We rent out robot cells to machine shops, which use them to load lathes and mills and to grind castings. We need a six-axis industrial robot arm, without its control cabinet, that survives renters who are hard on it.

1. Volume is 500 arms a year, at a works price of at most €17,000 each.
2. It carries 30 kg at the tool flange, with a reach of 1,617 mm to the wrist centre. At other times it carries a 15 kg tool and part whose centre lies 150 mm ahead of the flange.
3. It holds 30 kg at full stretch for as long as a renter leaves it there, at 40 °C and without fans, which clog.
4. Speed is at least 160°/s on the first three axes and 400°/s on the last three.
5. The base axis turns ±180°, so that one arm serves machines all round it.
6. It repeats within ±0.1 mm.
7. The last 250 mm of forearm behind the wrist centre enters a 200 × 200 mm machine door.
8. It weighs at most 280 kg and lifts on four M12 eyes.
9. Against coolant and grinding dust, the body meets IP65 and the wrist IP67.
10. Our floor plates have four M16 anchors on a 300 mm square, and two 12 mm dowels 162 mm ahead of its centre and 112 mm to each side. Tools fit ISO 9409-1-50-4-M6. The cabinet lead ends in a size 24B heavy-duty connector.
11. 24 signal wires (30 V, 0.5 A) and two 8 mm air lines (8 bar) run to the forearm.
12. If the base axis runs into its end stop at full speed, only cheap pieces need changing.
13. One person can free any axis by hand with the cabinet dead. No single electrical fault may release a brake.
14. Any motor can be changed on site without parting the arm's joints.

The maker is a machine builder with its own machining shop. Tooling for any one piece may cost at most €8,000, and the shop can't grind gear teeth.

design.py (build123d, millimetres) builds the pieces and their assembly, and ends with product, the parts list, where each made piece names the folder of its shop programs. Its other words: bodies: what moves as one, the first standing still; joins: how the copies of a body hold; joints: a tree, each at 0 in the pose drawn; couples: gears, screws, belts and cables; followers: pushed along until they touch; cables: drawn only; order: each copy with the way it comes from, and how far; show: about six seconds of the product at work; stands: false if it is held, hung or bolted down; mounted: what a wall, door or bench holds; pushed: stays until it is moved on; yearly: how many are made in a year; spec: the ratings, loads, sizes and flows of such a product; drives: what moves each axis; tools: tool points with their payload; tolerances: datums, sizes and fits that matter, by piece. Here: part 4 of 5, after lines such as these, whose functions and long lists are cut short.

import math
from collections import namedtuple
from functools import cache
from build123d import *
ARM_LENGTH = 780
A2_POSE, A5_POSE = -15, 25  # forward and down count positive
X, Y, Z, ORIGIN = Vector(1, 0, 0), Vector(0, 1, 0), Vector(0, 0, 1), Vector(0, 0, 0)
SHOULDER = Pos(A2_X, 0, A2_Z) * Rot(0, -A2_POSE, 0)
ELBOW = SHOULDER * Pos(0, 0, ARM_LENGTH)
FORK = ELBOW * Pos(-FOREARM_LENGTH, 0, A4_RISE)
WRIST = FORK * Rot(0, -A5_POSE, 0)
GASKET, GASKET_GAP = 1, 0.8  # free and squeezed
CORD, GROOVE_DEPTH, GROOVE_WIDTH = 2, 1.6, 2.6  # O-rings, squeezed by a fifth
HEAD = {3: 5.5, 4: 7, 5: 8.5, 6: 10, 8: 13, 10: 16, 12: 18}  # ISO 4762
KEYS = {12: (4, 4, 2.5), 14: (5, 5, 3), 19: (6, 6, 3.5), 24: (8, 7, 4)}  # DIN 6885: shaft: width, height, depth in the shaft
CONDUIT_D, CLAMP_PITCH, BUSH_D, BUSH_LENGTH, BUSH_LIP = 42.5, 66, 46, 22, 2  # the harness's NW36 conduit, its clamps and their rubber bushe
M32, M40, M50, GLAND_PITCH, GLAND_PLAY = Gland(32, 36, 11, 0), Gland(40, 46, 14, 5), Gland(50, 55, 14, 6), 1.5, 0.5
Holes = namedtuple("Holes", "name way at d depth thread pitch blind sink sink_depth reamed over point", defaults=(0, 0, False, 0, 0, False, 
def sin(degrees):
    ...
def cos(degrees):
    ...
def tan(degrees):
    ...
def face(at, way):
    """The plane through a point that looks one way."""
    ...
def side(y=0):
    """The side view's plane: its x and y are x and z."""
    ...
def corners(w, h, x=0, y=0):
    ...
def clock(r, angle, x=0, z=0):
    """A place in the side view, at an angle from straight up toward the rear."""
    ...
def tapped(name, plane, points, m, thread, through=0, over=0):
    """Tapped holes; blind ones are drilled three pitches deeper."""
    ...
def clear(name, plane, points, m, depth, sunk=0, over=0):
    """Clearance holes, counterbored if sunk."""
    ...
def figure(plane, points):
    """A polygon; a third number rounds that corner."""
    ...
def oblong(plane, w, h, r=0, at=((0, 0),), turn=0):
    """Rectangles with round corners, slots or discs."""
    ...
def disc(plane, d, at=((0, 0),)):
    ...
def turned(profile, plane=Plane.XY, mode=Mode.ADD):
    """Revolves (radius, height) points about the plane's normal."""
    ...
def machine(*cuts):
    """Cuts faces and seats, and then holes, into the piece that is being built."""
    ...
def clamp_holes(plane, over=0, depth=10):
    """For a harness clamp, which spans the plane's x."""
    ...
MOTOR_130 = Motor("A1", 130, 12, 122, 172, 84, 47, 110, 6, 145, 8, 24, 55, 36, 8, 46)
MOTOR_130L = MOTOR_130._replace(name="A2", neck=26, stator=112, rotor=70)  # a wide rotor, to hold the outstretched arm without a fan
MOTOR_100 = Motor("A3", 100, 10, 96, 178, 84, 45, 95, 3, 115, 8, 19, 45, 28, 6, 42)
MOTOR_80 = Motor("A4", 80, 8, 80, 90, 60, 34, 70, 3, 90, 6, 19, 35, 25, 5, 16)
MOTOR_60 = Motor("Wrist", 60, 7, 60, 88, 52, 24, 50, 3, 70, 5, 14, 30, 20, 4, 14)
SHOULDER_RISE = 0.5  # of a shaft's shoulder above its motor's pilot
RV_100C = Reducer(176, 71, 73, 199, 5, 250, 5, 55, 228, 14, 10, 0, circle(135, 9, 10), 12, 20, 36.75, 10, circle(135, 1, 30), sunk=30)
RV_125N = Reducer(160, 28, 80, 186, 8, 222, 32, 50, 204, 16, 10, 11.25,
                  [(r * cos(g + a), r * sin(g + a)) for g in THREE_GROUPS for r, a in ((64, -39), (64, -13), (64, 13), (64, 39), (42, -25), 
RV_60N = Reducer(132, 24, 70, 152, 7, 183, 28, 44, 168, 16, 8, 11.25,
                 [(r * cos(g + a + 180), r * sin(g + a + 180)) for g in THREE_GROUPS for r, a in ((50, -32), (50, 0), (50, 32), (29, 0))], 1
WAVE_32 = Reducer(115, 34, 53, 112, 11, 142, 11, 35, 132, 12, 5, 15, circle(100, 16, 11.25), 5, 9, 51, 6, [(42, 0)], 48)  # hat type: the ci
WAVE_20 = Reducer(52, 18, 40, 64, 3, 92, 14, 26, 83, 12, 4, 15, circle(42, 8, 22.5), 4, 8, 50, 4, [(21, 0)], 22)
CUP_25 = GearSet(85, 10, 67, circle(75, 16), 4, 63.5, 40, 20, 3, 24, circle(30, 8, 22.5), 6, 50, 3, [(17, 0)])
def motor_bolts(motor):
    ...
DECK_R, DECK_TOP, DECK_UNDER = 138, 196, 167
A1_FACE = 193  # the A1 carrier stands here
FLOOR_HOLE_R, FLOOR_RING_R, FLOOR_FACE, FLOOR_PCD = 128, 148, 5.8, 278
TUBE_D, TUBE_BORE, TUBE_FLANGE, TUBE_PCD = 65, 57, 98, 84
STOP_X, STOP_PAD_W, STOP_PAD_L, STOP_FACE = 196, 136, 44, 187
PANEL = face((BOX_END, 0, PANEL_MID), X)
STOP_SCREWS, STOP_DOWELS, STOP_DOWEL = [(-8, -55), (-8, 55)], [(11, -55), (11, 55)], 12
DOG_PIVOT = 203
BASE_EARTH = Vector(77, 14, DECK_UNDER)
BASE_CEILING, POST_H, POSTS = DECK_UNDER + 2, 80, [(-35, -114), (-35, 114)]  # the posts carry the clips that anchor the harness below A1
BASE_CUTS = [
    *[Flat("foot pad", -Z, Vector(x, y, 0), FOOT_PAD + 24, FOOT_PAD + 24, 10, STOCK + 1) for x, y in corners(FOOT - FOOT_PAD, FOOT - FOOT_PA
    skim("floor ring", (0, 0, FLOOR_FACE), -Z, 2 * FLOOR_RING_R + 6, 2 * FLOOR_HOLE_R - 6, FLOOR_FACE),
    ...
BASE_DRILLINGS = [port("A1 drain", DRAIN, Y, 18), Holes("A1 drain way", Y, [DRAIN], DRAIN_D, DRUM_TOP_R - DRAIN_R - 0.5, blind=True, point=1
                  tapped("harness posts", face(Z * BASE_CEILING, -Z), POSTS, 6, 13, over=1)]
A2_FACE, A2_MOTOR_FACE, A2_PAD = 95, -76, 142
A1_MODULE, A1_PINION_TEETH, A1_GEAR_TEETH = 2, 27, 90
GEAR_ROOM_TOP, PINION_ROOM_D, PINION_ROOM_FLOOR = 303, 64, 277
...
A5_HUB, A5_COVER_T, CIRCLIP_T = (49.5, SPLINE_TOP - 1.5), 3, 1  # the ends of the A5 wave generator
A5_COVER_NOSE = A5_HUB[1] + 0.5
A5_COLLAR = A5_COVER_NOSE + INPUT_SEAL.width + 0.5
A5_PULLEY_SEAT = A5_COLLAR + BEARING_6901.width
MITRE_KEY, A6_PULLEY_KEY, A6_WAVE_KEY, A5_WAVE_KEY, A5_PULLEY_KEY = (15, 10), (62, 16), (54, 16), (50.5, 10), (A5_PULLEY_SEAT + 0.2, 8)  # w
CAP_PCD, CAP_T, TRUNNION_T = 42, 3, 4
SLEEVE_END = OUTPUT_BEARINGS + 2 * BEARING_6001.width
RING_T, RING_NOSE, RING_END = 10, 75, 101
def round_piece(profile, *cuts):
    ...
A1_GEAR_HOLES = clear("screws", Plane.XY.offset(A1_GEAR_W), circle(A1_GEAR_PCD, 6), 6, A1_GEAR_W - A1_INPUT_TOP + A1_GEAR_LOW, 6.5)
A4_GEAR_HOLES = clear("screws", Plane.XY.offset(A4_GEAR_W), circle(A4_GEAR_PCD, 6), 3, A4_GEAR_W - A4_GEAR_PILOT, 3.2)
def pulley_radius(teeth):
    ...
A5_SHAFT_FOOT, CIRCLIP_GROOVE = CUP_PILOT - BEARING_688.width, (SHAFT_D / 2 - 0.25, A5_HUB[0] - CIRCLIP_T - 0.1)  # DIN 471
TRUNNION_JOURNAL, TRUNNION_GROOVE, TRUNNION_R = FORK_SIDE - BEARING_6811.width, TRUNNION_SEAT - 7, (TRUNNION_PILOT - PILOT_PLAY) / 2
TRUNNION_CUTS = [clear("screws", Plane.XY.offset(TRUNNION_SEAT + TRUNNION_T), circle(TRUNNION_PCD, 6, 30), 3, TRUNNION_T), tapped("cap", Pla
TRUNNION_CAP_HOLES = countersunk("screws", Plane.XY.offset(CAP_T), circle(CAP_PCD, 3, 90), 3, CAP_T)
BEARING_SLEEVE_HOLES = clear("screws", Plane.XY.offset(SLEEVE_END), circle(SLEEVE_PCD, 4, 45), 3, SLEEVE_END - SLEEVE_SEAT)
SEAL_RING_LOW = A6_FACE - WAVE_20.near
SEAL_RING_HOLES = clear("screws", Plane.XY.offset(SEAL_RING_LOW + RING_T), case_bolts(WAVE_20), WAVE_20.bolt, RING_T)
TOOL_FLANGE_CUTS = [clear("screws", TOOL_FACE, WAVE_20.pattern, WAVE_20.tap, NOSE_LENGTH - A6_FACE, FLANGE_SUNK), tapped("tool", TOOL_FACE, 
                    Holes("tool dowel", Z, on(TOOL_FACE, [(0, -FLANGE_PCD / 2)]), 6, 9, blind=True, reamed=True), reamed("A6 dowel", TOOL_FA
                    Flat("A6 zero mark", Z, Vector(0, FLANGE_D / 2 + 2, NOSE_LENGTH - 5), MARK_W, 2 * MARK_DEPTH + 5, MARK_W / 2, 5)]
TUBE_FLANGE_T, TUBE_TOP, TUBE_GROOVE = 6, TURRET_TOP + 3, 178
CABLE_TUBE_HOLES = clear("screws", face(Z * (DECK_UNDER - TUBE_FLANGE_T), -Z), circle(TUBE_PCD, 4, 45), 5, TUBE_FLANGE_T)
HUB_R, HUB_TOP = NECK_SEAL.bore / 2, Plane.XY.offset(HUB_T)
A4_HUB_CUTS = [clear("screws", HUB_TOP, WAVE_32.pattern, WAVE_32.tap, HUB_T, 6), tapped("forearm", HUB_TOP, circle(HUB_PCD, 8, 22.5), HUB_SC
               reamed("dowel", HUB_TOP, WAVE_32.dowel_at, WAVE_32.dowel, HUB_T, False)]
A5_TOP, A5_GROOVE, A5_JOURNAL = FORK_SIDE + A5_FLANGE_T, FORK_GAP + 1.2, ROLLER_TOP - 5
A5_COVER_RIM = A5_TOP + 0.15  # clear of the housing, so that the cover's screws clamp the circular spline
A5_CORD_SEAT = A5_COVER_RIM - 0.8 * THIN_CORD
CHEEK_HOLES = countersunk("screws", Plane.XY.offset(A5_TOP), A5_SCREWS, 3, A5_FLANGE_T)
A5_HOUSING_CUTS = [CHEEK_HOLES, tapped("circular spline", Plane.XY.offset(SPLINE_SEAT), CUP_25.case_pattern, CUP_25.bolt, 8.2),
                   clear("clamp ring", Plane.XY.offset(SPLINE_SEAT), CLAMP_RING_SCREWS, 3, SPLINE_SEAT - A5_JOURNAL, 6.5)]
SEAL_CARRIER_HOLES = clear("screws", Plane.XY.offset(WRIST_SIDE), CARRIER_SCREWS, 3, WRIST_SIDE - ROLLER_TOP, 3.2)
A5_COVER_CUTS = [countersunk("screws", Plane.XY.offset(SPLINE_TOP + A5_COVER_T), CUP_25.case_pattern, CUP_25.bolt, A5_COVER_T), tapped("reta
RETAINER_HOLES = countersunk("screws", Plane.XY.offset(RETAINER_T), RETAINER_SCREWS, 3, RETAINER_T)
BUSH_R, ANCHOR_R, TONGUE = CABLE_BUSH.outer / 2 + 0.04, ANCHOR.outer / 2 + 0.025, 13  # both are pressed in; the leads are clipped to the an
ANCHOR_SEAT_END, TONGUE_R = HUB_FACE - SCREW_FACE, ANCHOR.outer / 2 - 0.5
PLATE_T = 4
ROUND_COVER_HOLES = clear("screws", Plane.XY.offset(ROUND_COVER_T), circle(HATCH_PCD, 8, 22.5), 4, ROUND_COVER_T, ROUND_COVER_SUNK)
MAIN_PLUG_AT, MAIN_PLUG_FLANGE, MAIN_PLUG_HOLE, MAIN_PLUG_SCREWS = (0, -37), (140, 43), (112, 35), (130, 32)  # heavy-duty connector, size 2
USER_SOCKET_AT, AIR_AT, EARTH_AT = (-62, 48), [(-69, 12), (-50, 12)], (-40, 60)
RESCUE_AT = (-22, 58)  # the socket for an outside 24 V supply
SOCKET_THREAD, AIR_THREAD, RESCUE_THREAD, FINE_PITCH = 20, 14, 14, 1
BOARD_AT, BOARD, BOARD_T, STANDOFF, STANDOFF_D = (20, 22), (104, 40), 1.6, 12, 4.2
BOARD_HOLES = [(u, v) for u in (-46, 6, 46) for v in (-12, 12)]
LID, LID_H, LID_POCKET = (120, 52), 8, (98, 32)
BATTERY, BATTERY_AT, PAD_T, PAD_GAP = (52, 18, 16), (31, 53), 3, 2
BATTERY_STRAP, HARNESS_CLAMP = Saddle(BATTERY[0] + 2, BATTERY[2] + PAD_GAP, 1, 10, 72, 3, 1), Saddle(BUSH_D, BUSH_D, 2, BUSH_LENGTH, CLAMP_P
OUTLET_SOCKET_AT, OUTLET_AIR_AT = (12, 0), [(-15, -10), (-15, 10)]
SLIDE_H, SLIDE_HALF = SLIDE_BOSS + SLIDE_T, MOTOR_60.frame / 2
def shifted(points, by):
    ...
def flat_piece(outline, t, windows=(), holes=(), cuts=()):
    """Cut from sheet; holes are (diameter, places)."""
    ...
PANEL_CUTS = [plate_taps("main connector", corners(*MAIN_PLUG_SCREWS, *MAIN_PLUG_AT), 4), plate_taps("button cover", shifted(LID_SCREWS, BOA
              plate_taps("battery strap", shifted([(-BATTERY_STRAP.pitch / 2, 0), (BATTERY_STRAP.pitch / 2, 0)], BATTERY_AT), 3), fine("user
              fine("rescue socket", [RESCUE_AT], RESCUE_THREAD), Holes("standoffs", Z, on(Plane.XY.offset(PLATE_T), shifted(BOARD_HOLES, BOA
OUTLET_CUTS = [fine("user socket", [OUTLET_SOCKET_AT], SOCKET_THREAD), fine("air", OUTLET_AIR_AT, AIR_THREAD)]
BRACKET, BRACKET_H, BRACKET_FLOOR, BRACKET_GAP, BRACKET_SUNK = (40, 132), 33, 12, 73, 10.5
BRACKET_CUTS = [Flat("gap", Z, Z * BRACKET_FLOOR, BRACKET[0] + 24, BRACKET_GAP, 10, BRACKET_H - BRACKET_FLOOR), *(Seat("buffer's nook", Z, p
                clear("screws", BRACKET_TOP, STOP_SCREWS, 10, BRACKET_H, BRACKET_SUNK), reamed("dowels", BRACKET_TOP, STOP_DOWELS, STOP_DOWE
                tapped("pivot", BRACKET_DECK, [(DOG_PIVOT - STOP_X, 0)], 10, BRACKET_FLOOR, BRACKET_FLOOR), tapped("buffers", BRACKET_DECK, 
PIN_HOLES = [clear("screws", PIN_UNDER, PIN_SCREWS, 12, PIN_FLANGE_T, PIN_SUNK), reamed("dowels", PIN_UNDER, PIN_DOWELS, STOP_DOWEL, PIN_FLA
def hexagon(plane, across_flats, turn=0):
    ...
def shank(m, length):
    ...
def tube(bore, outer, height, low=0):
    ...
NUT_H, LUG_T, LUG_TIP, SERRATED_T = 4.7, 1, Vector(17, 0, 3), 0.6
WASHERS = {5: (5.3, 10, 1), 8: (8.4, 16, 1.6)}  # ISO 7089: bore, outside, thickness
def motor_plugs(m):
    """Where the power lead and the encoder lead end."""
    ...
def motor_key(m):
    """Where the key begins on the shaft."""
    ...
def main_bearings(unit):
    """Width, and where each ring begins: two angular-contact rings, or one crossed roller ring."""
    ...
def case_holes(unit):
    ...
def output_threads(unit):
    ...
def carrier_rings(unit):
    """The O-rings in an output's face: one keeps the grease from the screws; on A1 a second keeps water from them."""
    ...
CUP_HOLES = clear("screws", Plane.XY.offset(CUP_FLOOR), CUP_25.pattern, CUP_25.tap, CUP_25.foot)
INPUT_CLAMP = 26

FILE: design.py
def make_belt(teeth, distance):
    """Round a pulley at the origin and the motor's on +x; its teeth are drawn on the free runs."""
    big, small = pulley_radius(teeth), pulley_radius(MOTOR_TEETH)
    lean = math.degrees(math.acos((big - small) / distance))
    at = lambda x, r, a: Vector(x + r * cos(a), r * sin(a))
    with BuildPart() as part:
        with BuildSketch():
            for grow, mode in ((BELT_T, Mode.ADD), (0, Mode.SUBTRACT)):
                with BuildLine():
                    ThreePointArc(*(at(0, big + grow, a) for a in (lean, 180, -lean)))
                    ThreePointArc(*(at(distance, small + grow, a) for a in (lean, 0, -lean)))
                    for a in (lean, -lean):
                        Line(at(0, big + grow, a), at(distance, small + grow, a))
                make_face(mode=mode)
            runs = [(at(0, big - 0.4, a), at(distance, small - 0.4, a)) for a in (lean, -lean)]
            with Locations(*(a + (b - a).normalized() * s for a, b in runs for s in range(15, int(distance) - 12, BELT_PITCH))):
                Circle(TOOTH_W / 2)
        extrude(amount=BELT_W)
    return part.part


# ---------------------------------------------------------------- fittings
GLAND_H = {M32: 26, M40: 30}
GLAND_WAYS = {"A1 power": (11, -3, 6), "A1 encoder": (6, -9, -4.5), "A2 power": (11, 3, -6), "A2 encoder": (6, 9, 4.5)}  # diameter, place
A3_GLAND_WAYS = {"A3 power": (8, 0, 5), "A3 encoder": (6, 0, -6)}
FITTING_R, FITTING_BORE, FITTING_H, FITTING_SOCKET, ELBOW_FOOT, ELBOW_BEND = 25, 38, 40, 16, 8, 36
RELIEF_BORE, RELIEF_LENGTH = 28.5, 12


def gland_foot(g):
    """The thread, the step for the O-ring and the hexagon."""
    r = g.d / 2
    turned([(0, -g.thread), (r, -g.thread), (r, GROOVE_DEPTH), (r + GROOVE_WIDTH, GROOVE_DEPTH), (r + GROOVE_WIDTH, 0), (r + 4, 0), (r + 4, 2.5), (0, 2.5)])
    extrude(hexagon(Plane.XY.offset(2.5), g.flats, 30), ELBOW_FOOT - 2.5)


def make_gland(g, ways):
    top = GLAND_H[g]
    with BuildPart() as part:
        gland_foot(g)
        turned([(0, ELBOW_FOOT), (g.d / 2, ELBOW_FOOT), (g.d / 2, top, 5), (0, top)])
        extrude(hexagon(Plane.XY.offset(12), g.flats - 2, 30), top - 19)
        machine(*(Holes(lead, Z, [Vector(u, v, top)], d, top + g.thread) for lead, (d, u, v) in ways.items()))
    return part.part


def make_conduit_fitting():
    with BuildPart() as part:
        gland_foot(M50)
        extrude(disc(Plane.XY.offset(ELBOW_FOOT), 2 * FITTING_R), FITTING_H - ELBOW_FOOT)
        Hole(FITTING_BORE / 2)
        extrude(disc(Plane.XY.offset(FITTING_H), CONDUIT_D), -FITTING_SOCKET, mode=Mode.SUBTRACT)
    return part.part


def make_conduit_elbow():
    """Its socket looks toward +y."""
    foot, bend = Plane.XY.offset(ELBOW_FOOT), Axis((0, ELBOW_BEND, ELBOW_FOOT), -X)
    socket = face((0, ELBOW_BEND, ELBOW_FOOT + ELBOW_BEND), Y)
    with BuildPart() as part:
        gland_foot(M50)
        Hole(FITTING_BORE / 2)
        revolve(disc(foot, 2 * FITTING_R) - disc(foot, FITTING_BORE), bend, 90)
        extrude(disc(socket, 2 * FITTING_R) - disc(socket, CONDUIT_D), FITTING_SOCKET)
    return part.part


def make_strain_relief():
    """The split insert in a conduit fitting's neck, closed on the leads."""
    return tube(RELIEF_BORE, FITTING_BORE, RELIEF_LENGTH, -M50.thread)


def make_gland_nut(g):
    with BuildPart() as part:
        extrude(hexagon(Plane.XY, g.flats, 30), -g.nut)
        Hole(g.d / 2)
    return part.part


def make_rescue_socket():
    r = RESCUE_THREAD / 2
    with BuildPart() as part:
        turned([(0, -10), (5, -10), (5, -6), (r, -6), (r, 14, 1), (0, 14)])
        extrude(hexagon(Plane.XY, 17), 3)
    return part.part


def make_air_fitting():
    with BuildPart() as part:
        turned([(0, -12), (6, -12), (6, -6), (AIR_THREAD / 2, -6), (AIR_THREAD / 2, 4), (6, 4), (6, 6), (0, 6)])
        extrude(hexagon(Plane.XY, 16), 3.5)
        Hole(4)
    return part.part


def make_user_socket():
    with BuildPart() as part:
        turned([(0, -12), (8, -12), (8, -6), (SOCKET_THREAD / 2, -6), (SOCKET_THREAD / 2, 7), (8, 7), (8, 1), (0, 1)])
        extrude(hexagon(Plane.XY, 23) - disc(Plane.XY, 16), 2.5)
    return part.part


MAIN_PLUG_T, MAIN_PLUG_BACK = 5, 22


def make_main_connector():
    w, h = MAIN_PLUG_HOLE
    with BuildPart() as part:
        extrude(oblong(Plane.XY, *MAIN_PLUG_FLANGE, 4), MAIN_PLUG_T)
        extrude(oblong(Plane.XY, w + 8, h + 8, 5), 29)
        extrude(oblong(Plane.XY, w - 6, h - 2, 2), -MAIN_PLUG_BACK)
        extrude(oblong(Plane.XY, w - 10, 2.4), -MAIN_PLUG_BACK - 16)  # its relief bar
        extrude(oblong(Plane.XY.offset(18), w, h, 3), 12, mode=Mode.SUBTRACT)
        for s in (-1, 1):
            lever = Plane.YZ.offset(s * (w / 2 - 3) - 3)
            extrude(figure(lever, [(-30, 12), (30, 12), (30, 38, 5), (22, 38), (17, 48, 3), (-17, 48, 3), (-22, 38), (-30, 38, 5)]) - figure(lever, [(-24, 26), (24, 26), (24, 34), (-24, 34)]), 6)
        machine(clear("screws", Plane.XY.offset(MAIN_PLUG_T), corners(*MAIN_PLUG_SCREWS), 4, MAIN_PLUG_T))
    return part.part


def make_battery():
    with BuildPart() as part:
        extrude(oblong(Plane.XY, *BATTERY[:2], 2), BATTERY[2])
    return part.part


def make_battery_pad():
    return flat_piece(oblong(Plane.XY, BATTERY[0] - 6, BATTERY_STRAP.width), PAD_T)


def make_buffer():
    r, hole, head = BUFFER_D / 2, BUFFER_SCREW / 2 + 0.2, HEAD[BUFFER_SCREW] / 2 + 0.5
    return round_piece([(hole, 0), (r, 0), (r, BUFFER_H, 2), (head, BUFFER_H), (head, BUFFER_H / 2), (hole, BUFFER_H / 2)])


def make_sealing_cap():
    r = CAP_SEAT / 2 + 0.2
    return round_piece([(0, 0), (r, 0), (r, CAP_WIDTH - 1), (r - 1, CAP_WIDTH), (r - 3, CAP_WIDTH), (r - 3, 2), (0, 2)])


CLIP_W, CLIP_WALL, CLIP_TAB, THICK_BUNDLE, THIN_BUNDLE = 15, 2.5, 2, 29, 23
WRAP_END, HOSE_CLIP_W, HOSE_CLIP_T = ANCHOR.width - 0.5, 9, 0.7


def clip_eye(d):
    """The middle of a P-clip's loop, from its screw."""
    return Vector(d / 2 + CLIP_WALL + 8, 0, d / 2 + CLIP_WALL)


def make_p_clip(d):
    """Its tab lies on z = 0 and its loop runs along y; band and rubber lining are drawn as one"""
    eye = clip_eye(d)
    with BuildPart() as part:
        extrude(disc(side(), d + 2 * CLIP_WALL, [(eye.X, eye.Z + 0.01)]), CLIP_W / 2, both=True)
        extrude(oblong(Plane.XY, eye.X + 7, CLIP_W, 0, [((eye.X - 7) / 2, 0)]), CLIP_TAB)
        extrude(disc(side(), d, [(eye.X, eye.Z)]), CLIP_W, both=True, mode=Mode.SUBTRACT)
        machine(clear("screw", Plane.XY.offset(CLIP_TAB), [(0, 0)], 6, CLIP_TAB))
    return part.part


POST_THREAD = tapped("clip", Plane.XY.offset(POST_H), [(0, 0)], 6, 14)


def make_post():
    with BuildPart() as part:
        extrude(hexagon(Plane.XY, 10), POST_H)
        turned([(0, 0), (3, 0), *shank(6, 10)])
        machine(POST_THREAD)
    return part.part


def make_cable_wrap():
    """Drawn free."""
    return tube(THIN_BUNDLE, ANCHOR.bore + 0.4, TONGUE - 2, WRAP_END - TONGUE + 2)


def make_hose_clip():
    """Drawn tight round the anchor's tongue and the wrap, its worm toward +y."""
    low, wrap = WRAP_END - 1 - HOSE_CLIP_W, ANCHOR.bore / 2 - 0.2
    lean = math.degrees(math.acos(wrap / TONGUE_R))
    with BuildPart() as part:
        with BuildSketch(Plane.XY.offset(low)) as loop:
            with BuildLine():
                ThreePointArc((0, -TONGUE_R), (TONGUE_R, 0), (0, TONGUE_R))
                ThreePointArc(clock(wrap, -lean), (-wrap, 0), clock(wrap, 180 + lean))
                Line((0, TONGUE_R), clock(wrap, -lean))
                Line((0, -TONGUE_R), clock(wrap, 180 + lean))
            make_face()
        with BuildSketch(Plane.XY.offset(low)):
            offset(loop.sketch_local, HOSE_CLIP_T)
            with Locations((2, TONGUE_R + 4.3)):
                Rectangle(13, 9)
        extrude(amount=HOSE_CLIP_W)
        extrude(hexagon(face((-4.5, TONGUE_R + 4.8, low + HOSE_CLIP_W / 2), -X), 7), 6)
        extrude(loop.sketch, HOSE_CLIP_W, mode=Mode.SUBTRACT)
    return part.part


def make_harness_bush():
    """Drawn free, about its middle. Its two lips, on the side toward -y, lie beside the clamp."""
    with BuildPart() as part:
        for s in (-1, 1):
            extrude(disc(Plane.XY.offset(s * BUSH_LENGTH / 2), BUSH_D + 3), s * BUSH_LIP)
        split(bisect_by=Plane.XZ)
        extrude(disc(Plane.XY, BUSH_D + 0.6), BUSH_LENGTH / 2 + BUSH_LIP, both=True)
        Hole(CONDUIT_D / 2)
    return part.part


# ================================================================ putting it together
PLACES, BODIES, JOINS, HERE = {}, {"base": []}, [], Location()


def spot(frame, at=ORIGIN, way=Z, toward=None):
    """A piece's place in a link's frame: its z along way."""
    return frame * (Plane(Vector(at), x_dir=toward, z_dir=way) if toward else face(at, way)).location


def point(frame, at=ORIGIN):
    return [round(v, 3) for v in (frame * Pos(Vector(at))).position]


def heading(frame, way=Z):
    return [round(v, 5) for v in (frame * Pos(Vector(way).normalized())).position - frame.position]


def copy(piece, body, *places):
    """Books copies of a piece on a body, and gives their names."""
    before = len(PLACES.setdefault(piece, []))
    PLACES[piece] += places
    names = [f"{piece}-{before + k + 1}" for k in range(len(places))]
    BODIES.setdefault(body, []).extend(names)
    return names


def step(names, frame=None, way=Z, travel=60):
    return {"put": names, "from": heading(frame, way), "travel": travel} if frame else {"put": names}


def put(piece, body, place, way=Z, travel=60):
    """One piece, which comes in along a way of its own frame."""
    return step(copy(piece, body, place), place if way else None, way, travel)


def group(name, steps, frame, way, travel):
    return [{"group": name, "steps": steps}, step(["@" + name], frame, way, travel)]


def named(cuts, name):
    return next(c for c in cuts if c.name == name and isinstance(c, Holes))


def fasten(piece, body, frame, holes, lift=0, travel=60):
    """Screws or the like in a set of holes, standing that far above them."""
    return step(copy(piece, body, *(spot(frame, p + holes.way * lift, holes.way) for p in holes.at)), frame, holes.way, travel)


def screws(body, frame, holes, m, length, lift=0, kind="Screw"):
    return fasten(f"{kind} M{m}x{length}", body, frame, holes, lift - holes.sink_depth, length + 5)


def pressed(one, other):
    """Two steps' or copies' pieces are a press fit."""
    JOINS.append([*(v if isinstance(v, str) else v["put"][0] for v in (one, other)), "press"])
    return one


def o_ring(bore, body, frame, z, way, cord=CORD, travel=30):
    return put(f"O-ring {bore}x{cord}", body, frame * Pos(0, 0, z), way, travel)


def groove_ring(d, body, frame, low):
    """An O-ring that is stretched into the groove of a spigot."""
    return {"put": copy(f"O-ring {d - 3}x{CORD}", body, frame * Pos(0, 0, low + GROOVE_WIDTH / 2)), "in_place": "opened"}


def lip_seal(ring, body, frame, housing, way=-Z):
    return pressed(put(f"Lip seal {ring.bore}x{ring.outer}", body, frame, way, 110), housing)


def bearing(size, shaft, housing, place, way):
    """Shaft and housing: the body, and the copy on which that ring is pressed."""
    rings = copy(f"Bearing {size} inner", shaft[0], place) + copy(f"Bearing {size} outer", housing[0], place)
    JOINS.extend([ring, seat, "press"] for ring, (_, *seats) in zip(rings, (shaft, housing)) for seat in seats)
    return step(rings, place, way, 70)


def motor(m, body, rotor, frame):
    fixed = [name for part in ("housing", "stator", "brake", "encoder") for name in copy(f"{m.name} motor {part}", body, frame)]
    return fixed + copy(f"{m.name} motor rotor", rotor, frame)


def key(bore, z, length, body, frame, way=X):
    return put(f"Key {KEYS[bore][0]}x{length}", body, frame * Pos(0, 0, z), way, 20)


def keyed_motor(m, body, rotor, frame):
    return [step(motor(m, body, rotor, frame)), key(m.shaft, motor_key(m), m.key, rotor, frame)]


def motor_seal(m, body, frame):
    return o_ring(m.pilot - 5, body, frame, m.pilot_height + GROOVE_DEPTH / 2, -Z)


def unit_parts(unit):
    """The names of its output and its input."""
    return ("circular spline" if unit is WAVE_32 else "flexspline", "wave generator") if unit.hub else ("reducer carrier", "input gear")


def reducer(axis, unit, frame, case, output, shaft, turn=HERE, input_turn=HERE):
    slow, fast = unit_parts(unit)
    return [*copy(f"{axis} reducer case", case, frame), *copy(f"{axis} main bearing", case, *(frame * Pos(0, 0, z) for z in main_bearings(unit)[1])),
            *copy(f"{axis} {slow}", output, frame * turn), *copy(f"{axis} {fast}", shaft, frame * input_turn)]


def dowel(unit, body, frame, holder, length=0):
    """A diamond pin, pressed into the holder, whose face is the frame's plane. It floats along the radius: the pilot centres the joint, and the pin only clocks it."""
    at, length = Vector(*unit.dowel_at[0]), length or 2 * unit.dowel
    return pressed(put(f"Diamond pin {unit.dowel}x{length}", body, frame * Plane(at - Z * (length - unit.dowel), x_dir=at, z_dir=Z).location), holder)


def case_seal(unit, body, frame):
    return o_ring(unit.body - 5, body, frame, -unit.length - GROOVE_DEPTH / 2, Z)


def carrier_seals(unit, body, frame):
    return [o_ring(ring, body, frame, -GROOVE_DEPTH / 2, Z) for ring in carrier_rings(unit)]


def end_screw(piece, body, frame, z, t, m, length, kind="Sunk screw"):
    """An end washer at that height on a shaft, and its screw."""
    return [put(piece, body, frame * Pos(0, 0, z), Z, 30), put(f"{kind} M{m}x{length}", body, frame * Pos(0, 0, z + t), Z, length + 15)]


def gasket(piece, body, place):
    """On a face; it is drawn at its free thickness."""
    return put(piece, body, place * Pos(0, 0, (GASKET_GAP - GASKET) / 2), Z, 40)


def gland(g, pieces, body, place, wall=0):
    """In a tapped hole, or with a lock nut behind a wall."""
    nut = [put(f"Gland nut M{g.d}", body, place * Pos(0, 0, -wall), -Z, 20)] if wall else []
    return [o_ring(g.d, body, place, GROOVE_DEPTH / 2, Z), step([name for piece in pieces for name in copy(piece, body, place)], place, Z, 60 if wall else 20), *nut]


def p_clip(d, body, place):
    return [put(f"P-clip {d}", body, place, Z, 15), put("Screw M6x12", body, place * Pos(0, 0, CLIP_TAB), Z, 15)]


def plugs(body, frame, cuts, *names):
    return [fasten("Grease plug", body, frame, named(cuts, name), 4, 25) for name in names]


def harness_clamp(body, frame, plane):
    place = frame * plane.location
    return [put("Harness bush", body, spot(place, Z * BUSH_D / 2, Y), -Y, 40), put("Harness clamp", body, place), fasten("Screw M6x10", body, frame, clamp_holes(plane), HARNESS_CLAMP.t)]


def buffers(body, frame, cuts, length=25):
    holes = named(cuts, "buffers")
    return [fasten("Stop buffer", body, frame, holes), screws(body, frame, holes, BUFFER_SCREW, length, BUFFER_H / 2)]

def stop_dowels(body, holes, holder, length):
    """Pressed into the holder, to 1 above their holes' floors."""
    pins = fasten(f"Dowel {STOP_DOWEL}x{length}", body, HERE, holes, 1 - holes.depth, 40)
    JOINS.extend([name, holder, "press"] for name in pins["put"])
    return pins


A1_UNIT, A1_MOTOR = spot(HERE, Z * A1_FACE, -Z), spot(HERE, A1_MOTOR_AT, -Z, -Y)
A2_UNIT, A2_MOTOR = spot(HERE, A2_AXIS + Y * A2_FACE, Y), spot(HERE, A2_AXIS + Y * A2_MOTOR_FACE, Y, -Z)
A3_UNIT, A3_MOTOR = spot(ELBOW, Y * A3_FACE, Y), spot(ELBOW, Y * A3_MOTOR_FACE, Y, -X)
A4_UNIT, A4_MOTOR = spot(ELBOW, A4_AXIS + X * A4_FACE, -X), spot(ELBOW, A4_MOTOR_AT, -X, -Y)
A5_UNIT, A5_MOTOR = spot(FORK, ORIGIN, -Y), spot(FORK, (A5_MOTOR_X, -WRIST_MOTOR_FACE, 0), -Y)
A6_UNIT, A6_MOTOR = spot(WRIST, X * -A6_FACE, -X), spot(FORK, (A6_MOTOR_X, WRIST_MOTOR_FACE, 0), Y)
CROSS, NOSE = spot(WRIST, ORIGIN, Y), spot(WRIST, ORIGIN, -X)
PLATE = PANEL.offset(GASKET_GAP).location
PLATE_FRONT = PLATE * Pos(0, 0, PLATE_T)
MAIN_PLUG = PLATE_FRONT * Pos(*MAIN_PLUG_AT, GASKET_GAP)
BOARD_PLACE = PLATE_FRONT * Pos(*BOARD_AT, -STANDOFF - BOARD_T)
SLOPE_FRONT = SLOPE.offset(GASKET_GAP + PLATE_T).location
REAR = ELBOW * SPLIT.location
ENTRY = spot(REAR, ENTRY_AT, ENTRY_WAY, Y.cross(ENTRY_WAY))
OUTLET_FRONT = FORK * Pos(OUTLET_AT + Z * (GASKET_GAP + PLATE_T))
ON_PLATE = GASKET_GAP + PLATE_T
A3_GLAND, ANCHOR_PLACE = ELBOW * Pos(A3_GLAND_AT), spot(FORK, X * HUB_FACE, -X, Y)
ELBOW_CLIP = spot(ELBOW, COIL_CLIP.origin, X, -Z)
BASE_CLIPS = {d: spot(HERE, (x, y, BASE_CEILING - POST_H), -Z, Y * -math.copysign(1, y)) for d, (x, y) in zip((THICK_BUNDLE, THIN_BUNDLE), POSTS)}
PLATE_LUG, BASE_LUG = (place * Pos(0, 0, SERRATED_T) for place in (spot(PLATE, EARTH_AT, -Z, -Y), spot(HERE, BASE_EARTH, -Z, Y)))


def a1_steps():
    gear = Pos(0, 0, A1_GEAR_LOW) * Rot(0, 0, 180 / A1_GEAR_TEETH)
    unit = [step(reducer("A1", RV_100C, A1_UNIT, "turret", "base", "A1 centre gear", HERE, Rot(0, 0, -180 / A1_GEAR_TEETH))), dowel(RV_100C, "base", A1_UNIT, "A1 reducer carrier-1"),
            put("A1 gear", "A1 centre gear", gear), screws("A1 centre gear", gear, A1_GEAR_HOLES, 6, 20), bearing(6816, ("A1 centre gear", "A1 gear-1"), ("turret",), Pos(0, 0, GEAR_ROOM_TOP), Z)]
    turret = [put("Turret", "turret", HERE, None), lip_seal(TUBE_SEAL, "turret", spot(HERE, Z * (GEAR_ROOM_TOP + BEARING_6816.width + 1 + TUBE_SEAL.width), -Z), "Turret-1", Z),
              case_seal(RV_100C, "turret", A1_UNIT), *group("A1 reducer", unit, HERE, -Z, 120),
              screws("turret", A1_UNIT, case_holes(RV_100C), RV_100C.bolt, 35), *carrier_seals(RV_100C, "base", A1_UNIT),
              stop_dowels("turret", named(TURRET_CUTS, "stop pin's dowels"), "Turret-1", 30), put("Stop pin", "turret", HERE, -Z, 60), screws("turret", HERE, PIN_HOLES[0], 12, 25)]
    tube_ring = [put("Cable tube", "base", HERE, None), groove_ring(TUBE_D, "base", HERE, TUBE_GROOVE)]
    pinion = A1_MOTOR * Pos(0, 0, MOTOR_130.pilot_height + SHOULDER_RISE)
    drive = [*keyed_motor(MOTOR_130, "turret", "A1 rotor", A1_MOTOR), put("A1 pinion", "A1 rotor", pinion),
             *end_screw("A1 washer", "A1 rotor", pinion, A1_PINION.length - A1_PINION_RECESS[1], DISC_T, MOTOR_130.tap, 20, "Screw")]
    return [put("Base", "base", HERE, None), *group("turret", turret, HERE, Z, 60), screws("base", A1_UNIT, output_threads(RV_100C), RV_100C.tap, 45, A1_FACE - DECK_UNDER),
            *group("cable tube", tube_ring, HERE, -Z, 340), screws("base", HERE, CABLE_TUBE_HOLES, 5, 14), motor_seal(MOTOR_130, "turret", A1_MOTOR), *group("A1 motor", drive, HERE, Z, 330),
            screws("turret", HERE, named(TURRET_CUTS, "A1 motor"), MOTOR_130.bolt, 25, MOTOR_130.flange)]


def stop_steps():
    bracket, dog = Pos(STOP_X, 0, STOP_FACE), Pos(DOG_PIVOT, 0, STOP_FACE + BRACKET_FLOOR)
    return [stop_dowels("base", named(BASE_CUTS, "stop dowels"), "Base-1", 30), put("Stop bracket", "base", bracket), screws("base", bracket, named(BRACKET_CUTS, "screws"), 10, 35),
            put("Stop dog", "stop dog", dog * Pos(0, 0, 0.1), X, 90), put("Pivot screw", "base", dog), *buffers("base", bracket, BRACKET_CUTS, 20)]


def coaxial_drive(axis, unit, m, frame, motor_frame, body, cuts, lengths, carrier_turn=HERE):
    """A cycloidal unit with its motor on the axis, in a housing that carries both."""
    rotor = f"{axis} rotor"
    turn = frame.inverse() * motor_frame
    parts = reducer(axis, unit, frame, body, "upper arm", rotor, carrier_turn)
    PLACES[f"{axis} input gear"][0] = motor_frame * Pos(0, 0, -turn.position.Z)
    return [case_seal(unit, body, frame), step(parts, frame, Z, 190), screws(body, frame, case_holes(unit), unit.bolt, lengths[0]), motor_seal(m, body, motor_frame),
            *group(f"{axis} motor", keyed_motor(m, body, rotor, motor_frame), motor_frame, -Z, 140), screws(body, motor_frame, clear("", face(Z * -m.flange, -Z), motor_bolts(m), m.bolt, 0), m.bolt, 25),
            put(f"Screw M{m.tap}x40", rotor, motor_frame * Pos(0, 0, m.shaft_length + 1 + INPUT_CLAMP), Z, 140), *carrier_seals(unit, "upper arm", frame),
            dowel(unit, "upper arm", frame * carrier_turn, f"{axis} reducer carrier-1")]


def a2_steps():
    caps = [pressed(put("Arm cap", "upper arm", spot(SHOULDER, (0, CAP_FACE, z), -Y), Z, 20), "Upper arm-1") for z in CAP_Z]
    return [*coaxial_drive("A2", RV_125N, MOTOR_130L, A2_UNIT, A2_MOTOR, "turret", TURRET_CUTS, (35,), Rot(0, 0, -A2_POSE)), *buffers("turret", HERE, TURRET_CUTS),
            put("Upper arm", "upper arm", SHOULDER, Y, 80), screws("upper arm", SHOULDER, named(ARM_CUTS, "A2 carrier"), RV_125N.tap, 35), *caps]


def elbow_steps():
    gear = spot(ELBOW, A4_AXIS + X * A4_GEAR_X, X) * Rot(0, 0, 180 / A4_GEAR_TEETH)
    parts = reducer("A4", WAVE_32, A4_UNIT, "elbow", "forearm", "A4 input", HERE, Rot(0, 0, -180 / A4_GEAR_TEETH)) + copy("A4 flexspline", "elbow", A4_UNIT)
    unit = [step(parts), put("A4 gear", "A4 input", gear), screws("A4 input", gear, A4_GEAR_HOLES, 3, 12)]
    pinion = A4_MOTOR * Pos(0, 0, MOTOR_80.pilot_height + SHOULDER_RISE)
    drive = [*keyed_motor(MOTOR_80, "elbow", "A4 rotor", A4_MOTOR), put("A4 pinion", "A4 rotor", pinion), *end_screw("A4 washer", "A4 rotor", pinion, A4_PINION.length, 4, MOTOR_80.tap, 16)]
    bench = [put("Elbow housing", "elbow", ELBOW, None), *coaxial_drive("A3", RV_60N, MOTOR_100, A3_UNIT, A3_MOTOR, "elbow", ELBOW_CUTS, (30,)), *buffers("elbow", ELBOW, ELBOW_CUTS),
             lip_seal(SLEEVE_SEAL, "elbow", spot(ELBOW, A4_AXIS + X * (BULKHEAD + SLEEVE_SEAL.width), -X), "Elbow housing-1", Z), case_seal(WAVE_32, "elbow", A4_UNIT), *group("A4 reducer", unit, ELBOW, -X, 110),
             screws("elbow", A4_UNIT, case_holes(WAVE_32), WAVE_32.bolt, 35), lip_seal(NECK_SEAL, "elbow", spot(ELBOW, A4_AXIS + X * (NECK_FACE + 1), X), "Elbow housing-1"),
             pressed(put("Cable bush", "elbow", spot(ELBOW, A4_AXIS + X * (A4_MOTOR_FACE - CABLE_BUSH.width), X), Z, 240), "Elbow housing-1"),
             motor_seal(MOTOR_80, "elbow", A4_MOTOR), *group("A4 motor", drive, ELBOW, X, 300), screws("elbow", ELBOW, named(ELBOW_DRILLINGS, "A4 motor"), MOTOR_80.bolt, 16, MOTOR_80.flange),
             *gland(M32, ["Gland M32"], "elbow", A3_GLAND), *p_clip(THIN_BUNDLE, "elbow", ELBOW_CLIP)]
    return [*group("elbow", bench, ELBOW, -Y, 60), screws("upper arm", SHOULDER, named(ARM_CUTS, "A3 carrier"), RV_60N.tap, 35)]


def forearm_steps():
    bolts = named(FOREARM_CUTS, "A4 hub")
    bolts = bolts._replace(way=-X, at=[p - X * (HUB_FACE - SCREW_FACE) for p in bolts.at])
    sleeve = spot(FORK, X * A4_OUTPUT, X)
    sealed = [put("Cable sleeve", "forearm", sleeve, None), o_ring(39, "forearm", sleeve, -GROOVE_DEPTH / 2, Z, travel=110)]
    hub = [put("A4 hub", "forearm", A4_UNIT, None), *(dowel(WAVE_32, "forearm", A4_UNIT * end, "A4 hub-1", 15) for end in (Rot(180, 0, 0), HUB_TOP.location))]
    forearm = [put("Forearm", "forearm", FORK, None), pressed(put("Cable anchor", "forearm", ANCHOR_PLACE, -Z, 70), "Forearm-1")]
    clip = [{"put": copy("Cable wrap", "forearm", ANCHOR_PLACE), "in_place": "opened"},
            {"put": copy("Hose clip", "forearm", ANCHOR_PLACE), "path": [point(Rot(*FORK.orientation), move) for move in (X * -20, Y * -110)]}]  # through the left window
    JOINS.append(["Hose clip-1", "Cable anchor-1", "clamp"])
    return [*group("cable sleeve", sealed, FORK, -X, 110), *group("A4 hub", hub, FORK, -X, 40), screws("forearm", A4_UNIT, A4_HUB_CUTS[0], WAVE_32.tap, 20),
            o_ring(120, "forearm", A4_UNIT, HUB_T - GROOVE_DEPTH / 2, Z), *group("forearm", forearm, FORK, -X, 40), fasten("Washer M8", "forearm", FORK, bolts, 0, 480),
            fasten("Screw M8x50", "forearm", FORK, bolts, WASHERS[8][2], 520), pressed(put("Sealing cap", "forearm", spot(FORK, X * (CROTCH + CAP_SEAT_DEPTH - CAP_WIDTH), X), -Z, 190), "Forearm-1"), *clip]


def mitre(body, frame):
    return [key(SHAFT_D, *MITRE_KEY, body, frame), put("Mitre gear", body, frame, -Z, 30), *end_screw("Mitre washer", body, frame * Rot(180, 0, 0), -MITRE_TOE, DISC_T, 4, 12)]


def a5_steps():
    """The wrist body goes into the fork; the gear set is built into it through the left cheek."""
    left = spot(WRIST, ORIGIN, -Y)
    carrier = [put("Seal carrier", "wrist", left, None), lip_seal(WRIST_SEAL, "wrist", spot(WRIST, Y * -WRIST_SIDE, Y), "Seal carrier-1")]
    body = [put("Wrist body", "wrist", WRIST, None), dowel(CUP_25, "wrist", left * Pos(0, 0, A5_FACE), "Wrist body-1", 8), put("Clamp ring", "forearm", A5_UNIT, Z, 30),
            bearing("RA8008", ("forearm",), ("wrist",), left * Pos(0, 0, A5_SHOULDER), Z), o_ring(ROLLER_RING.outer + 1, "wrist", left, ROLLER_TOP - THIN_SQUEEZED / 2, Z, THIN_CORD),
            *group("seal carrier", carrier, left, Z, 30), screws("wrist", left, SEAL_CARRIER_HOLES, 3, 10),
            lip_seal(WRIST_SEAL, "wrist", CROSS * Pos(0, 0, WRIST_SIDE - WRIST_SEAL.width), "Wrist body-1", Z)]  # this lip faces outward, against water
    housing = [put("A5 housing", "forearm", A5_UNIT, None), groove_ring(A5_PILOT, "forearm", A5_UNIT, A5_GROOVE)]
    shaft = [put("A5 shaft", "A5 input", A5_UNIT, None), key(SHAFT_D, *A5_WAVE_KEY, "A5 input", A5_UNIT), put("A5 wave generator", "A5 input", A5_UNIT, -Z, 40),
             {"put": copy("Circlip 12", "A5 input", A5_UNIT * Pos(0, 0, A5_HUB[0] - CIRCLIP_T)), "in_place": "opened"},
             bearing(688, ("A5 input", "A5 shaft-1"), ("wrist",), left * Pos(0, 0, A5_SHAFT_FOOT), -Z)]
    cover = [put("A5 cover", "forearm", A5_UNIT, None), lip_seal(INPUT_SEAL, "forearm", spot(A5_UNIT, Z * (A5_COVER_NOSE + INPUT_SEAL.width), -Z), "A5 cover-1", Z)]
    retainer = A5_UNIT * Pos(0, 0, A5_PULLEY_SEAT)
    return [*group("wrist body", body, FORK, -X, 140), *group("A5 housing", housing, A5_UNIT, Z, 50), screws("forearm", A5_UNIT, CHEEK_HOLES, 3, 8, kind="Sunk screw"),
            screws("forearm", A5_UNIT, named(A5_HOUSING_CUTS, "clamp ring"), 3, 16),
            put("A5 flexspline", "wrist", left), screws("wrist", left, CUP_HOLES, CUP_25.tap, 12), put("A5 circular spline", "forearm", A5_UNIT), *group("A5 shaft", shaft, A5_UNIT, Z, 60),
            o_ring(CUP_25.spline, "forearm", A5_UNIT, (A5_CORD_SEAT + A5_COVER_RIM) / 2, Z, THIN_CORD), *group("A5 cover", cover, A5_UNIT, Z, 30), screws("forearm", A5_UNIT, A5_COVER_CUTS[0], CUP_25.bolt, 20, kind="Sunk screw"),
            bearing(6901, ("A5 input",), ("forearm",), A5_UNIT * Pos(0, 0, A5_COLLAR), Z), put("Bearing retainer", "forearm", retainer), screws("forearm", retainer, RETAINER_HOLES, 3, 8, kind="Sunk screw")]


def a6_steps():
    across, along, w = CROSS * Rot(0, 0, 180 / MITRE_TEETH), NOSE, BEARING_6001.width
    trunnion = [put("Trunnion", "wrist", CROSS, None), groove_ring(TRUNNION_PILOT, "wrist", CROSS, TRUNNION_GROOVE),
                lip_seal(CROSS_SEAL, "wrist", spot(CROSS, Z * (CROSS_SEAL_AT + CROSS_SEAL.width), -Z), "Trunnion-1", Z), put("Cross shaft", "cross shaft", across, -Z, 80),
                *(bearing(6001, ("cross shaft",), ("wrist",), CROSS * Pos(0, 0, z), way) for z, way in ((GEAR_BEARING, -Z), (PULLEY_BEARING, Z))), *mitre("cross shaft", across)]
    plate, cap, right = NOSE * Pos(0, 0, SLEEVE_END), CROSS * Pos(0, 0, FORK_SIDE), spot(FORK, ORIGIN, Y)
    support = [put("Support housing", "forearm", right, None), groove_ring(A5_PILOT, "forearm", right, A5_GROOVE)]
    cartridge = [put("Bearing sleeve", "wrist", NOSE, None), *(bearing(6001, ("A6 input",), ("wrist",), NOSE * Pos(0, 0, OUTPUT_BEARINGS + w * k), Z) for k in (0, 1)),
                 put("Output shaft", "A6 input", along), *mitre("A6 input", along)]
    ring = [put("Seal ring", "wrist", NOSE, None), lip_seal(NOSE_SEAL, "wrist", NOSE * Pos(0, 0, RING_END) * Rot(180, 0, 0), "Seal ring-1"),
            o_ring(WAVE_20.body, "wrist", NOSE, SEAL_RING_LOW + GROOVE_WIDTH / 2, -Z)]
    return [*group("trunnion", trunnion, CROSS, Z, 70), screws("wrist", CROSS, TRUNNION_CUTS[0], 3, 10), *group("support housing", support, right, Z, 50),
            screws("forearm", right, CHEEK_HOLES, 3, 8, kind="Sunk screw"), bearing(6811, ("wrist", "Trunnion-1"), ("forearm",), CROSS * Pos(0, 0, TRUNNION_JOURNAL), Z),
            put("Trunnion cap", "wrist", cap), screws("wrist", cap, TRUNNION_CAP_HOLES, 3, 8, kind="Sunk screw"),
            *group("output cartridge", cartridge, NOSE, Z, 80), put("Bearing plate", "wrist", plate), screws("wrist", NOSE, BEARING_SLEEVE_HOLES, 3, 14, CAP_T),
            key(SHAFT_D, *A6_WAVE_KEY, "A6 input", along), o_ring(WAVE_20.body, "wrist", NOSE, NOSE_FACE - GROOVE_WIDTH / 2, Z), step(reducer("A6", WAVE_20, A6_UNIT, "wrist", "flange", "A6 input"), NOSE, Z, 40),
            *end_screw("Mitre washer", "A6 input", along, A6_HUB[1], DISC_T, 4, 12), *group("seal ring", ring, NOSE, Z, 30), screws("wrist", NOSE, SEAL_RING_HOLES, WAVE_20.bolt, 30),
            *carrier_seals(WAVE_20, "flange", A6_UNIT), *group("tool flange", [put("Tool flange", "flange", NOSE, None), dowel(WAVE_20, "flange", A6_UNIT * Rot(180, 0, 0), "Tool flange-1", 10)], NOSE, Z, 30),
            screws("flange", NOSE, TOOL_FLANGE_CUTS[0], WAVE_20.tap, 16), *(fasten("Set screw M6x8", "wrist", WRIST, h, 0, 20) for h in WRIST_DRILLINGS[1:])]


def belt_steps(axis, frame, driven, wheel, wheel_key, disc_name, key_way=X):
    """A wrist motor on its sliding flange, its pulley, the driven pulley and the belt."""
    rotor, middle = f"{axis} rotor", frame * Pos(0, 0, -WRIST_MOTOR_FACE)
    slots = clear("", Plane.XY.offset(SLIDE_H), SLIDE_SCREWS, 5, 0)
    bench = [*keyed_motor(MOTOR_60, "forearm", rotor, frame), put("Sliding flange", "forearm", frame),
             screws("forearm", frame, clear("", face(Z * -MOTOR_60.flange, -Z), motor_bolts(MOTOR_60), MOTOR_60.bolt, 0), MOTOR_60.bolt, 16), put("Motor pulley", rotor, middle)]
    belt = spot(FORK, ORIGIN, Y if axis == "A6" else -Y) * Pos(0, 0, (PULLEY_TEETH + PULLEY_END - BELT_W) / 2)
    return [*group(f"{axis} motor", bench, frame, Z, 140), fasten("Washer M5", "forearm", frame, slots), screws("forearm", frame, slots, 5, 14, WASHERS[5][2]),
            key(SHAFT_D, *wheel_key, driven, wheel, key_way), put(f"{axis} pulley", driven, wheel), put(f"{axis} belt", "forearm", belt),
            *end_screw("Small pulley disc", rotor, middle, PULLEY_END, DISC_T, 4, 12), *end_screw(disc_name, driven, wheel, PULLEY_END, DISC_T, 4, 12)]


def earth_lug(place, length):
    return [put("Serrated washer", "base", place * Pos(0, 0, -SERRATED_T)), put("Earth lug", "base", place), put(f"Screw M5x{length}", "base", place * Pos(0, 0, LUG_T))]

def panel_steps():
    lid, inside = PLATE_FRONT * Pos(*BOARD_AT), PLATE * Pos(*BATTERY_AT) * Rot(180, 0, 0)
    front = lambda at: PLATE_FRONT * Pos(*at)
    posts = step(copy("Standoff", "base", *(front(p) * Rot(180, 0, 0) for p in shifted(BOARD_HOLES, BOARD_AT))), PLATE, Z, 20)
    JOINS.extend([name, "Electrical plate-1", "press"] for name in posts["put"])  # self-clinching
    JOINS.append(["Battery pad-1", "Battery strap-1", "glue"])
    bench = [put("Electrical plate", "base", PLATE, None), posts, put("Brake board", "base", BOARD_PLACE, -Z, 30),
             screws("base", BOARD_PLACE, clear("", face(ORIGIN, -Z), [(u, -v) for u, v in BOARD_HOLES], 3, 0), 3, 8),
             put("Battery", "base", inside), put("Battery pad", "base", inside * Pos(0, 0, BATTERY[2] + (PAD_GAP - PAD_T) / 2)), put("Battery strap", "base", inside), screws("base", PLATE, named(PANEL_CUTS, "battery strap")._replace(way=-Z), 3, 4, PLATE_T + BATTERY_STRAP.t),
             gasket("Connector gasket", "base", front(MAIN_PLUG_AT)), put("Main connector", "base", MAIN_PLUG),
             screws("base", PLATE, named(PANEL_CUTS, "main connector"), 4, 10, MAIN_PLUG_T + GASKET_GAP),
             put("User socket", "base", front(USER_SOCKET_AT)), fasten("Air fitting", "base", PLATE, named(PANEL_CUTS, "air")),
             put("Rescue socket", "base", front(RESCUE_AT)), *earth_lug(PLATE_LUG, 20),
             *(put(piece, "base", front(EARTH_AT) * Pos(0, 0, z), Z, 20) for piece, z in (("Sealing washer", 0), ("Nut M5", 1), ("Washer M5", NUT_H + 1), ("Nut M5", NUT_H + 2))),
             gasket("Button gasket", "base", lid), put("Button cover", "base", lid * Pos(0, 0, GASKET_GAP)), screws("base", PLATE, named(PANEL_CUTS, "button cover"), 3, 12, LID_H + GASKET_GAP)]
    floor = spot(HERE, Z * FLOOR_FACE, -Z)
    anchors = [fasten("Harness post", "base", HERE, named(BASE_DRILLINGS, "harness posts"), 0, 200), *(one for d, place in BASE_CLIPS.items() for one in p_clip(d, "base", place))]
    return [*earth_lug(BASE_LUG, 10), *anchors, gasket("Panel gasket", "base", PANEL.location), *group("electrical plate", bench, HERE, X, 60), screws("base", HERE, named(BASE_CUTS, "electrical plate"), 5, 12, ON_PLATE),
            gasket("Bottom gasket", "base", floor), put("Bottom plate", "base", floor * Pos(0, 0, GASKET_GAP)), screws("base", HERE, named(BASE_CUTS, "bottom plate"), 5, 12, ON_PLATE, "Sunk screw")]


def cover_steps():
    turret = [put("Turret plate", "turret", SLOPE.offset(GASKET_GAP).location, None), *gland(M50, ["Conduit fitting", "Conduit fitting insert"], "turret", SLOPE_FRONT * Pos(*CONDUIT_AT), PLATE_T),
              *gland(M40, ["Gland M40"], "turret", SLOPE_FRONT * Pos(*GLAND_AT), PLATE_T)]
    hatch, outlet = spot(ELBOW, HATCH_AT, -Y), FORK * Pos(OUTLET_AT)
    lid = hatch * Pos(0, 0, GASKET_GAP)
    steps = [gasket("Turret gasket", "turret", SLOPE.location), *group("turret plate", turret, HERE, SLOPE_WAY, 40), screws("turret", HERE, named(TURRET_CUTS, "turret plate"), 4, 10, ON_PLATE)]
    for place in (("turret", HERE, TURRET_CLAMP), *(("upper arm", SHOULDER, face((0, clamp_face(z), z), Y)) for z in CLAMP_Z), ("elbow", ELBOW, ELBOW_CLAMP)):
        steps += harness_clamp(*place)
    steps += [gasket("Elbow gasket", "elbow", REAR), *group("elbow cover", [put("Elbow cover", "elbow", REAR, None), *gland(M50, ["Conduit elbow", "Conduit elbow insert"], "elbow", ENTRY, ENTRY_WALL)], ELBOW, SPLIT_WAY, 80),
              screws("elbow", REAR, named(COVER_CUTS, "screws"), 5, 14),
              gasket("Round gasket", "elbow", hatch), put("Round cover", "elbow", lid), screws("elbow", lid, ROUND_COVER_HOLES, 4, 10),
              gasket("Outlet gasket", "forearm", outlet), put("Outlet plate", "forearm", outlet * Pos(0, 0, GASKET_GAP)), screws("forearm", FORK, named(FOREARM_CUTS, "outlet plate"), 4, 10, ON_PLATE),
              put("User socket", "forearm", OUTLET_FRONT * Pos(*OUTLET_SOCKET_AT)), fasten("Air fitting", "forearm", outlet * Pos(0, 0, GASKET_GAP), named(OUTLET_CUTS, "air"))]
    for s in (-1, 1):
        seat = spot(FORK, Y * s * FORK_SIDE, Y * s)
        cover = seat * Pos(0, 0, GASKET_GAP)
        steps += [gasket("Side gasket", "forearm", seat), put("Side cover", "forearm", cover), screws("forearm", cover, named(SIDE_COVER_CUTS, "screws"), 4, 12),
                  fasten("Set screw M4x4", "forearm", cover, named(SIDE_COVER_CUTS, "bracket points"), 0, 10)]
    return [*steps, *plugs("base", HERE, BASE_DRILLINGS, "A1 drain"), *plugs("turret", HERE, TURRET_DRILLINGS, "A1 grease", "A1 outlet", "A2 grease"), *plugs("upper arm", SHOULDER, ARM_CUTS, "A2 grease", "A3 grease"),
            *plugs("elbow", ELBOW, ELBOW_DRILLINGS, "A3 grease", "A4 grease", "A4 outlet")]


ORDER = [*a1_steps(), *stop_steps(), *a2_steps(), *elbow_steps(), *forearm_steps(), *a5_steps(), *a6_steps(),
         *belt_steps("A5", A5_MOTOR, "A5 input", A5_UNIT, A5_PULLEY_KEY, "Large pulley disc", Z),
         *belt_steps("A6", A6_MOTOR, "cross shaft", CROSS * Rot(0, 0, 180 / MITRE_TEETH), A6_PULLEY_KEY, "Small pulley disc"),
         *panel_steps(), *cover_steps()]


def placed(name, piece):
    return [place * piece for place in PLACES[name]]


# ================================================================ the harness
Station = namedtuple("Station", "body at way")
# Diameter, and place in the bundle, which fills 41% of the conduit's bore. Its plugs pass the open fittings, the A3 gland's hole and the A4 sleeve one after the other.
ARM_BUNDLE = {"A3 power": (8, -8.1, -6.5), "A3 encoder": (6, 5.7, 9.9), "A4 power": (7.5, -8.7, 6.2), "A4 encoder": (5, 11.8, -1.7), "A5 power": (7.5, 8.2, 3.5), "A5 encoder": (5, -5.2, -0.7),
              "A6 power": (7.5, 6.9, -5.7), "A6 encoder": (5, -10.2, 0.1), "user": (8, -1.2, 8.6), "air 1": (8, 1.4, -0.2), "air 2": (8, -0.3, -8.7)}
TURRET_BUNDLE = {"A1 power": (11, 5.6, 0), "A1 encoder": (6, 0, -6.6), "A2 power": (11, -5.6, 0), "A2 encoder": (6, 0, 6.6)}
WRIST_BUNDLE = {"A5 power": (4.8, -5.5), "A5 encoder": (0.8, -0.7), "A6 power": (-2.6, -6.8), "A6 encoder": (-7.9, -3.4), "user": (0.5, 7.1), "air 1": (-6.4, 3), "air 2": (6.8, 2)}  # y and z in the forearm
BUNDLE_X = (12.5, -15)  # of the two bundles in the A1 tube
FIXED_BEND, LOOP_BEND = 62, 128


def world(frame, *points):
    return [(frame * Pos(Vector(p))).position for p in points]


def run(body, points, widest=FIXED_BEND):
    """Stations on straight runs between the points, whose corners are rounded as widely as they can be."""
    points = [Vector(p) for p in points]
    ways = [(b - a).normalized() for a, b in zip(points, points[1:])]
    need = [0, *(tan(a.get_angle(b) / 2) for a, b in zip(ways, ways[1:])), 0]
    room = [(b - a).length / (m + n + 1e-9) for a, b, m, n in zip(points, points[1:], need, need[1:])]
    stations = [Station(body, points[0], ways[0])]
    for k, (p, a, b) in enumerate(zip(points[1:], ways, ways[1:]), 1):
        r = min(widest, room[k - 1], room[k])
        stations.append(Station(body, p - a * r * need[k], a))
        if need[k] > 0.5:
            stations.append(Station(body, p + (b - a).normalized() * r * (math.hypot(1, need[k]) - 1), (a + b).normalized()))
        stations.append(Station(body, p + b * r * need[k], b))
    return spaced([*stations, Station(body, points[-1], ways[-1])])


def spaced(stations):
    return [stations[0], *(b for a, b in zip(stations, stations[1:-1]) if min((b.at - a.at).length, (b.at - stations[-1].at).length) > 3), stations[-1]]


def strand(trunk, offset):
    """One cable of a bundle, which begins that far off its middle."""
    stations = []
    for before, s in zip([trunk[0], *trunk], trunk):
        offset -= (before.way + s.way) * (offset.dot(s.way) / (1 + before.way.dot(s.way)))
        stations.append(s._replace(at=s.at + offset))
    return stations


def lead_in(start, stations):
    """From a plug's back on the electrical plate to where the bundle begins."""
    first = stations[0].at
    return run("base", [start, start - X * 24, first + X * 22, first])[:-1] + stations


def lead_out(stations, ahead, points):
    last = stations[-1]
    return stations[:-1] + run(last.body, [last.at, last.at + last.way * ahead, *points])


def to_plug(frame, m, encoder, way, ahead):
    """The last run to one of a motor's angle plugs, which looks that way in the motor's frame."""
    size = m.plug * (0.72 if encoder else 1)
    end = motor_plugs(m)[encoder] - X * 0.15 * size + way * 0.29 * size
    return world(frame, end + way * ahead, end)


def in_clip(place, d, way):
    """Where a bundle that runs that way enters and leaves a P-clip."""
    eye = world(place, clip_eye(d))[0]
    return eye - way * CLIP_W / 2, eye + way * CLIP_W / 2


def through_a1(x, d, gland_at, g):
    """A1's twist lies in the 0.5 m between a clip in the base and the fitting in the turret plate. Ahead of the clip, a loop lets the electrical plate come out."""
    gland = (SLOPE_FRONT * Pos(*gland_at)).position
    corner = gland - SLOPE_WAY * ((gland.X - x + 9) / SLOPE_WAY.X)
    first, last = in_clip(BASE_CLIPS[d], d, X)
    s = math.copysign(1, first.Y)
    slack = run("base", [(96, 16 * s, 42), (-108, 16 * s, 36), (-108, first.Y, first.Z), first])
    twist = run("base", [last, (x + 86, last.Y, last.Z), (x, 0, 50), (x, 0, DECK_UNDER - 10)])
    return slack + twist + run("turret", [Vector(x, 0, TUBE_TOP - 4), Vector(x, 0, TUBE_TOP + 12), corner, gland - SLOPE_WAY * g.thread])


def conduit():
    """From the turret plate to the elbow cover. Each free loop runs from clamp to clamp, and crosses the arm's plane where the arm never passes."""
    fitting = (SLOPE_FRONT * Pos(*CONDUIT_AT, FITTING_H - FITTING_SOCKET)).position
    held, flank = (plane.from_local_coords(Z * BUSH_D / 2) for plane in (TURRET_CLAMP, ELBOW_CLAMP))
    behind = held - TURRET_CLAMP.y_dir * 30
    turret = run("turret", [fitting, fitting + SLOPE_WAY * (FITTING_SOCKET + FIXED_BEND + 30), behind + X * 176, behind, held])
    knee = held + TURRET_CLAMP.y_dir * 80
    turret += run("turret", [held, knee, knee + Vector(-cos(70), sin(70), 0) * 70], 2 * LOOP_BEND)[1:]
    low, high = (clamp_face(z) + BUSH_D / 2 for z in CLAMP_Z)
    arm = [(80, 460, -30), (70, 530, 80), (0, low, CLAMP_Z[0] - 110), (0, low, CLAMP_Z[0] - BUSH_LENGTH),
           (0, low, CLAMP_Z[0] + 40), (0, ARM_BACK[1] + 30, sum(CLAMP_Z) / 2), (0, high, CLAMP_Z[1] - 40), (0, high, CLAMP_Z[1] + 45), (20, 290, ARM_LENGTH)]
    along = ELBOW_CLAMP.y_dir * math.copysign(1, ELBOW_CLAMP.y_dir.X)
    crossing = flank - along * (LOOP_BEND + 5)
    outer = crossing + Y * (2 * LOOP_BEND - 12)
    elbow = run("elbow", world(ELBOW, outer + X * LOOP_BEND, outer, crossing, flank), LOOP_BEND)
    socket = ENTRY * Pos(0, ELBOW_BEND, ELBOW_FOOT + ELBOW_BEND)
    elbow += run("elbow", [*world(ELBOW, flank, flank + along * 60), *world(socket, Y * 72, ORIGIN)])[1:]
    return turret + run("upper arm", world(SHOULDER, *arm), 2 * LOOP_BEND) + elbow


def arm_trunk():
    bend = world(ENTRY, (0, ELBOW_BEND, ELBOW_FOOT + ELBOW_BEND), Z * (ELBOW_FOOT + ELBOW_BEND), Z * -M50.thread)
    return through_a1(BUNDLE_X[0], THICK_BUNDLE, CONDUIT_AT, M50) + conduit() + run("elbow", bend)[1:]


def wrist_trunk():
    """From the anchor in the forearm back to the elbow's entry. A4's twist lies in the 0.5 m between the anchor and the clip on the elbow's front wall."""
    first, last = in_clip(ELBOW_CLIP, THIN_BUNDLE, -Y)
    x, _, z = COIL_CLIP.origin + X * clip_eye(THIN_BUNDLE).Z - Z * clip_eye(THIN_BUNDLE).X
    coil = world(ELBOW, A4_AXIS + X * (BULKHEAD + 4), A4_AXIS + X * 20, (24, 68, 116), (-45, 60, 112), (x, 60, z))
    entry = world(ELBOW, (x, -58, z), (-50, -58, 128), (-12, -42, 150))
    return run("forearm", [*world(ANCHOR_PLACE, Z * ANCHOR.width), *world(FORK, X * A4_OUTPUT)]) + run("elbow", [*coil, first]) + run("elbow", [last, *entry])


def to_wrist(stations, u, v):
    """A lead leaves the arm's bundle for its place in the wrist's."""
    onward = [s._replace(way=-s.way) for s in strand(wrist_trunk(), u * Y + v * FORK.z_axis.direction)[::-1]]
    return lead_out(stations, 26, [onward[0].at - onward[0].way * 16, onward[0].at])[:-1] + onward
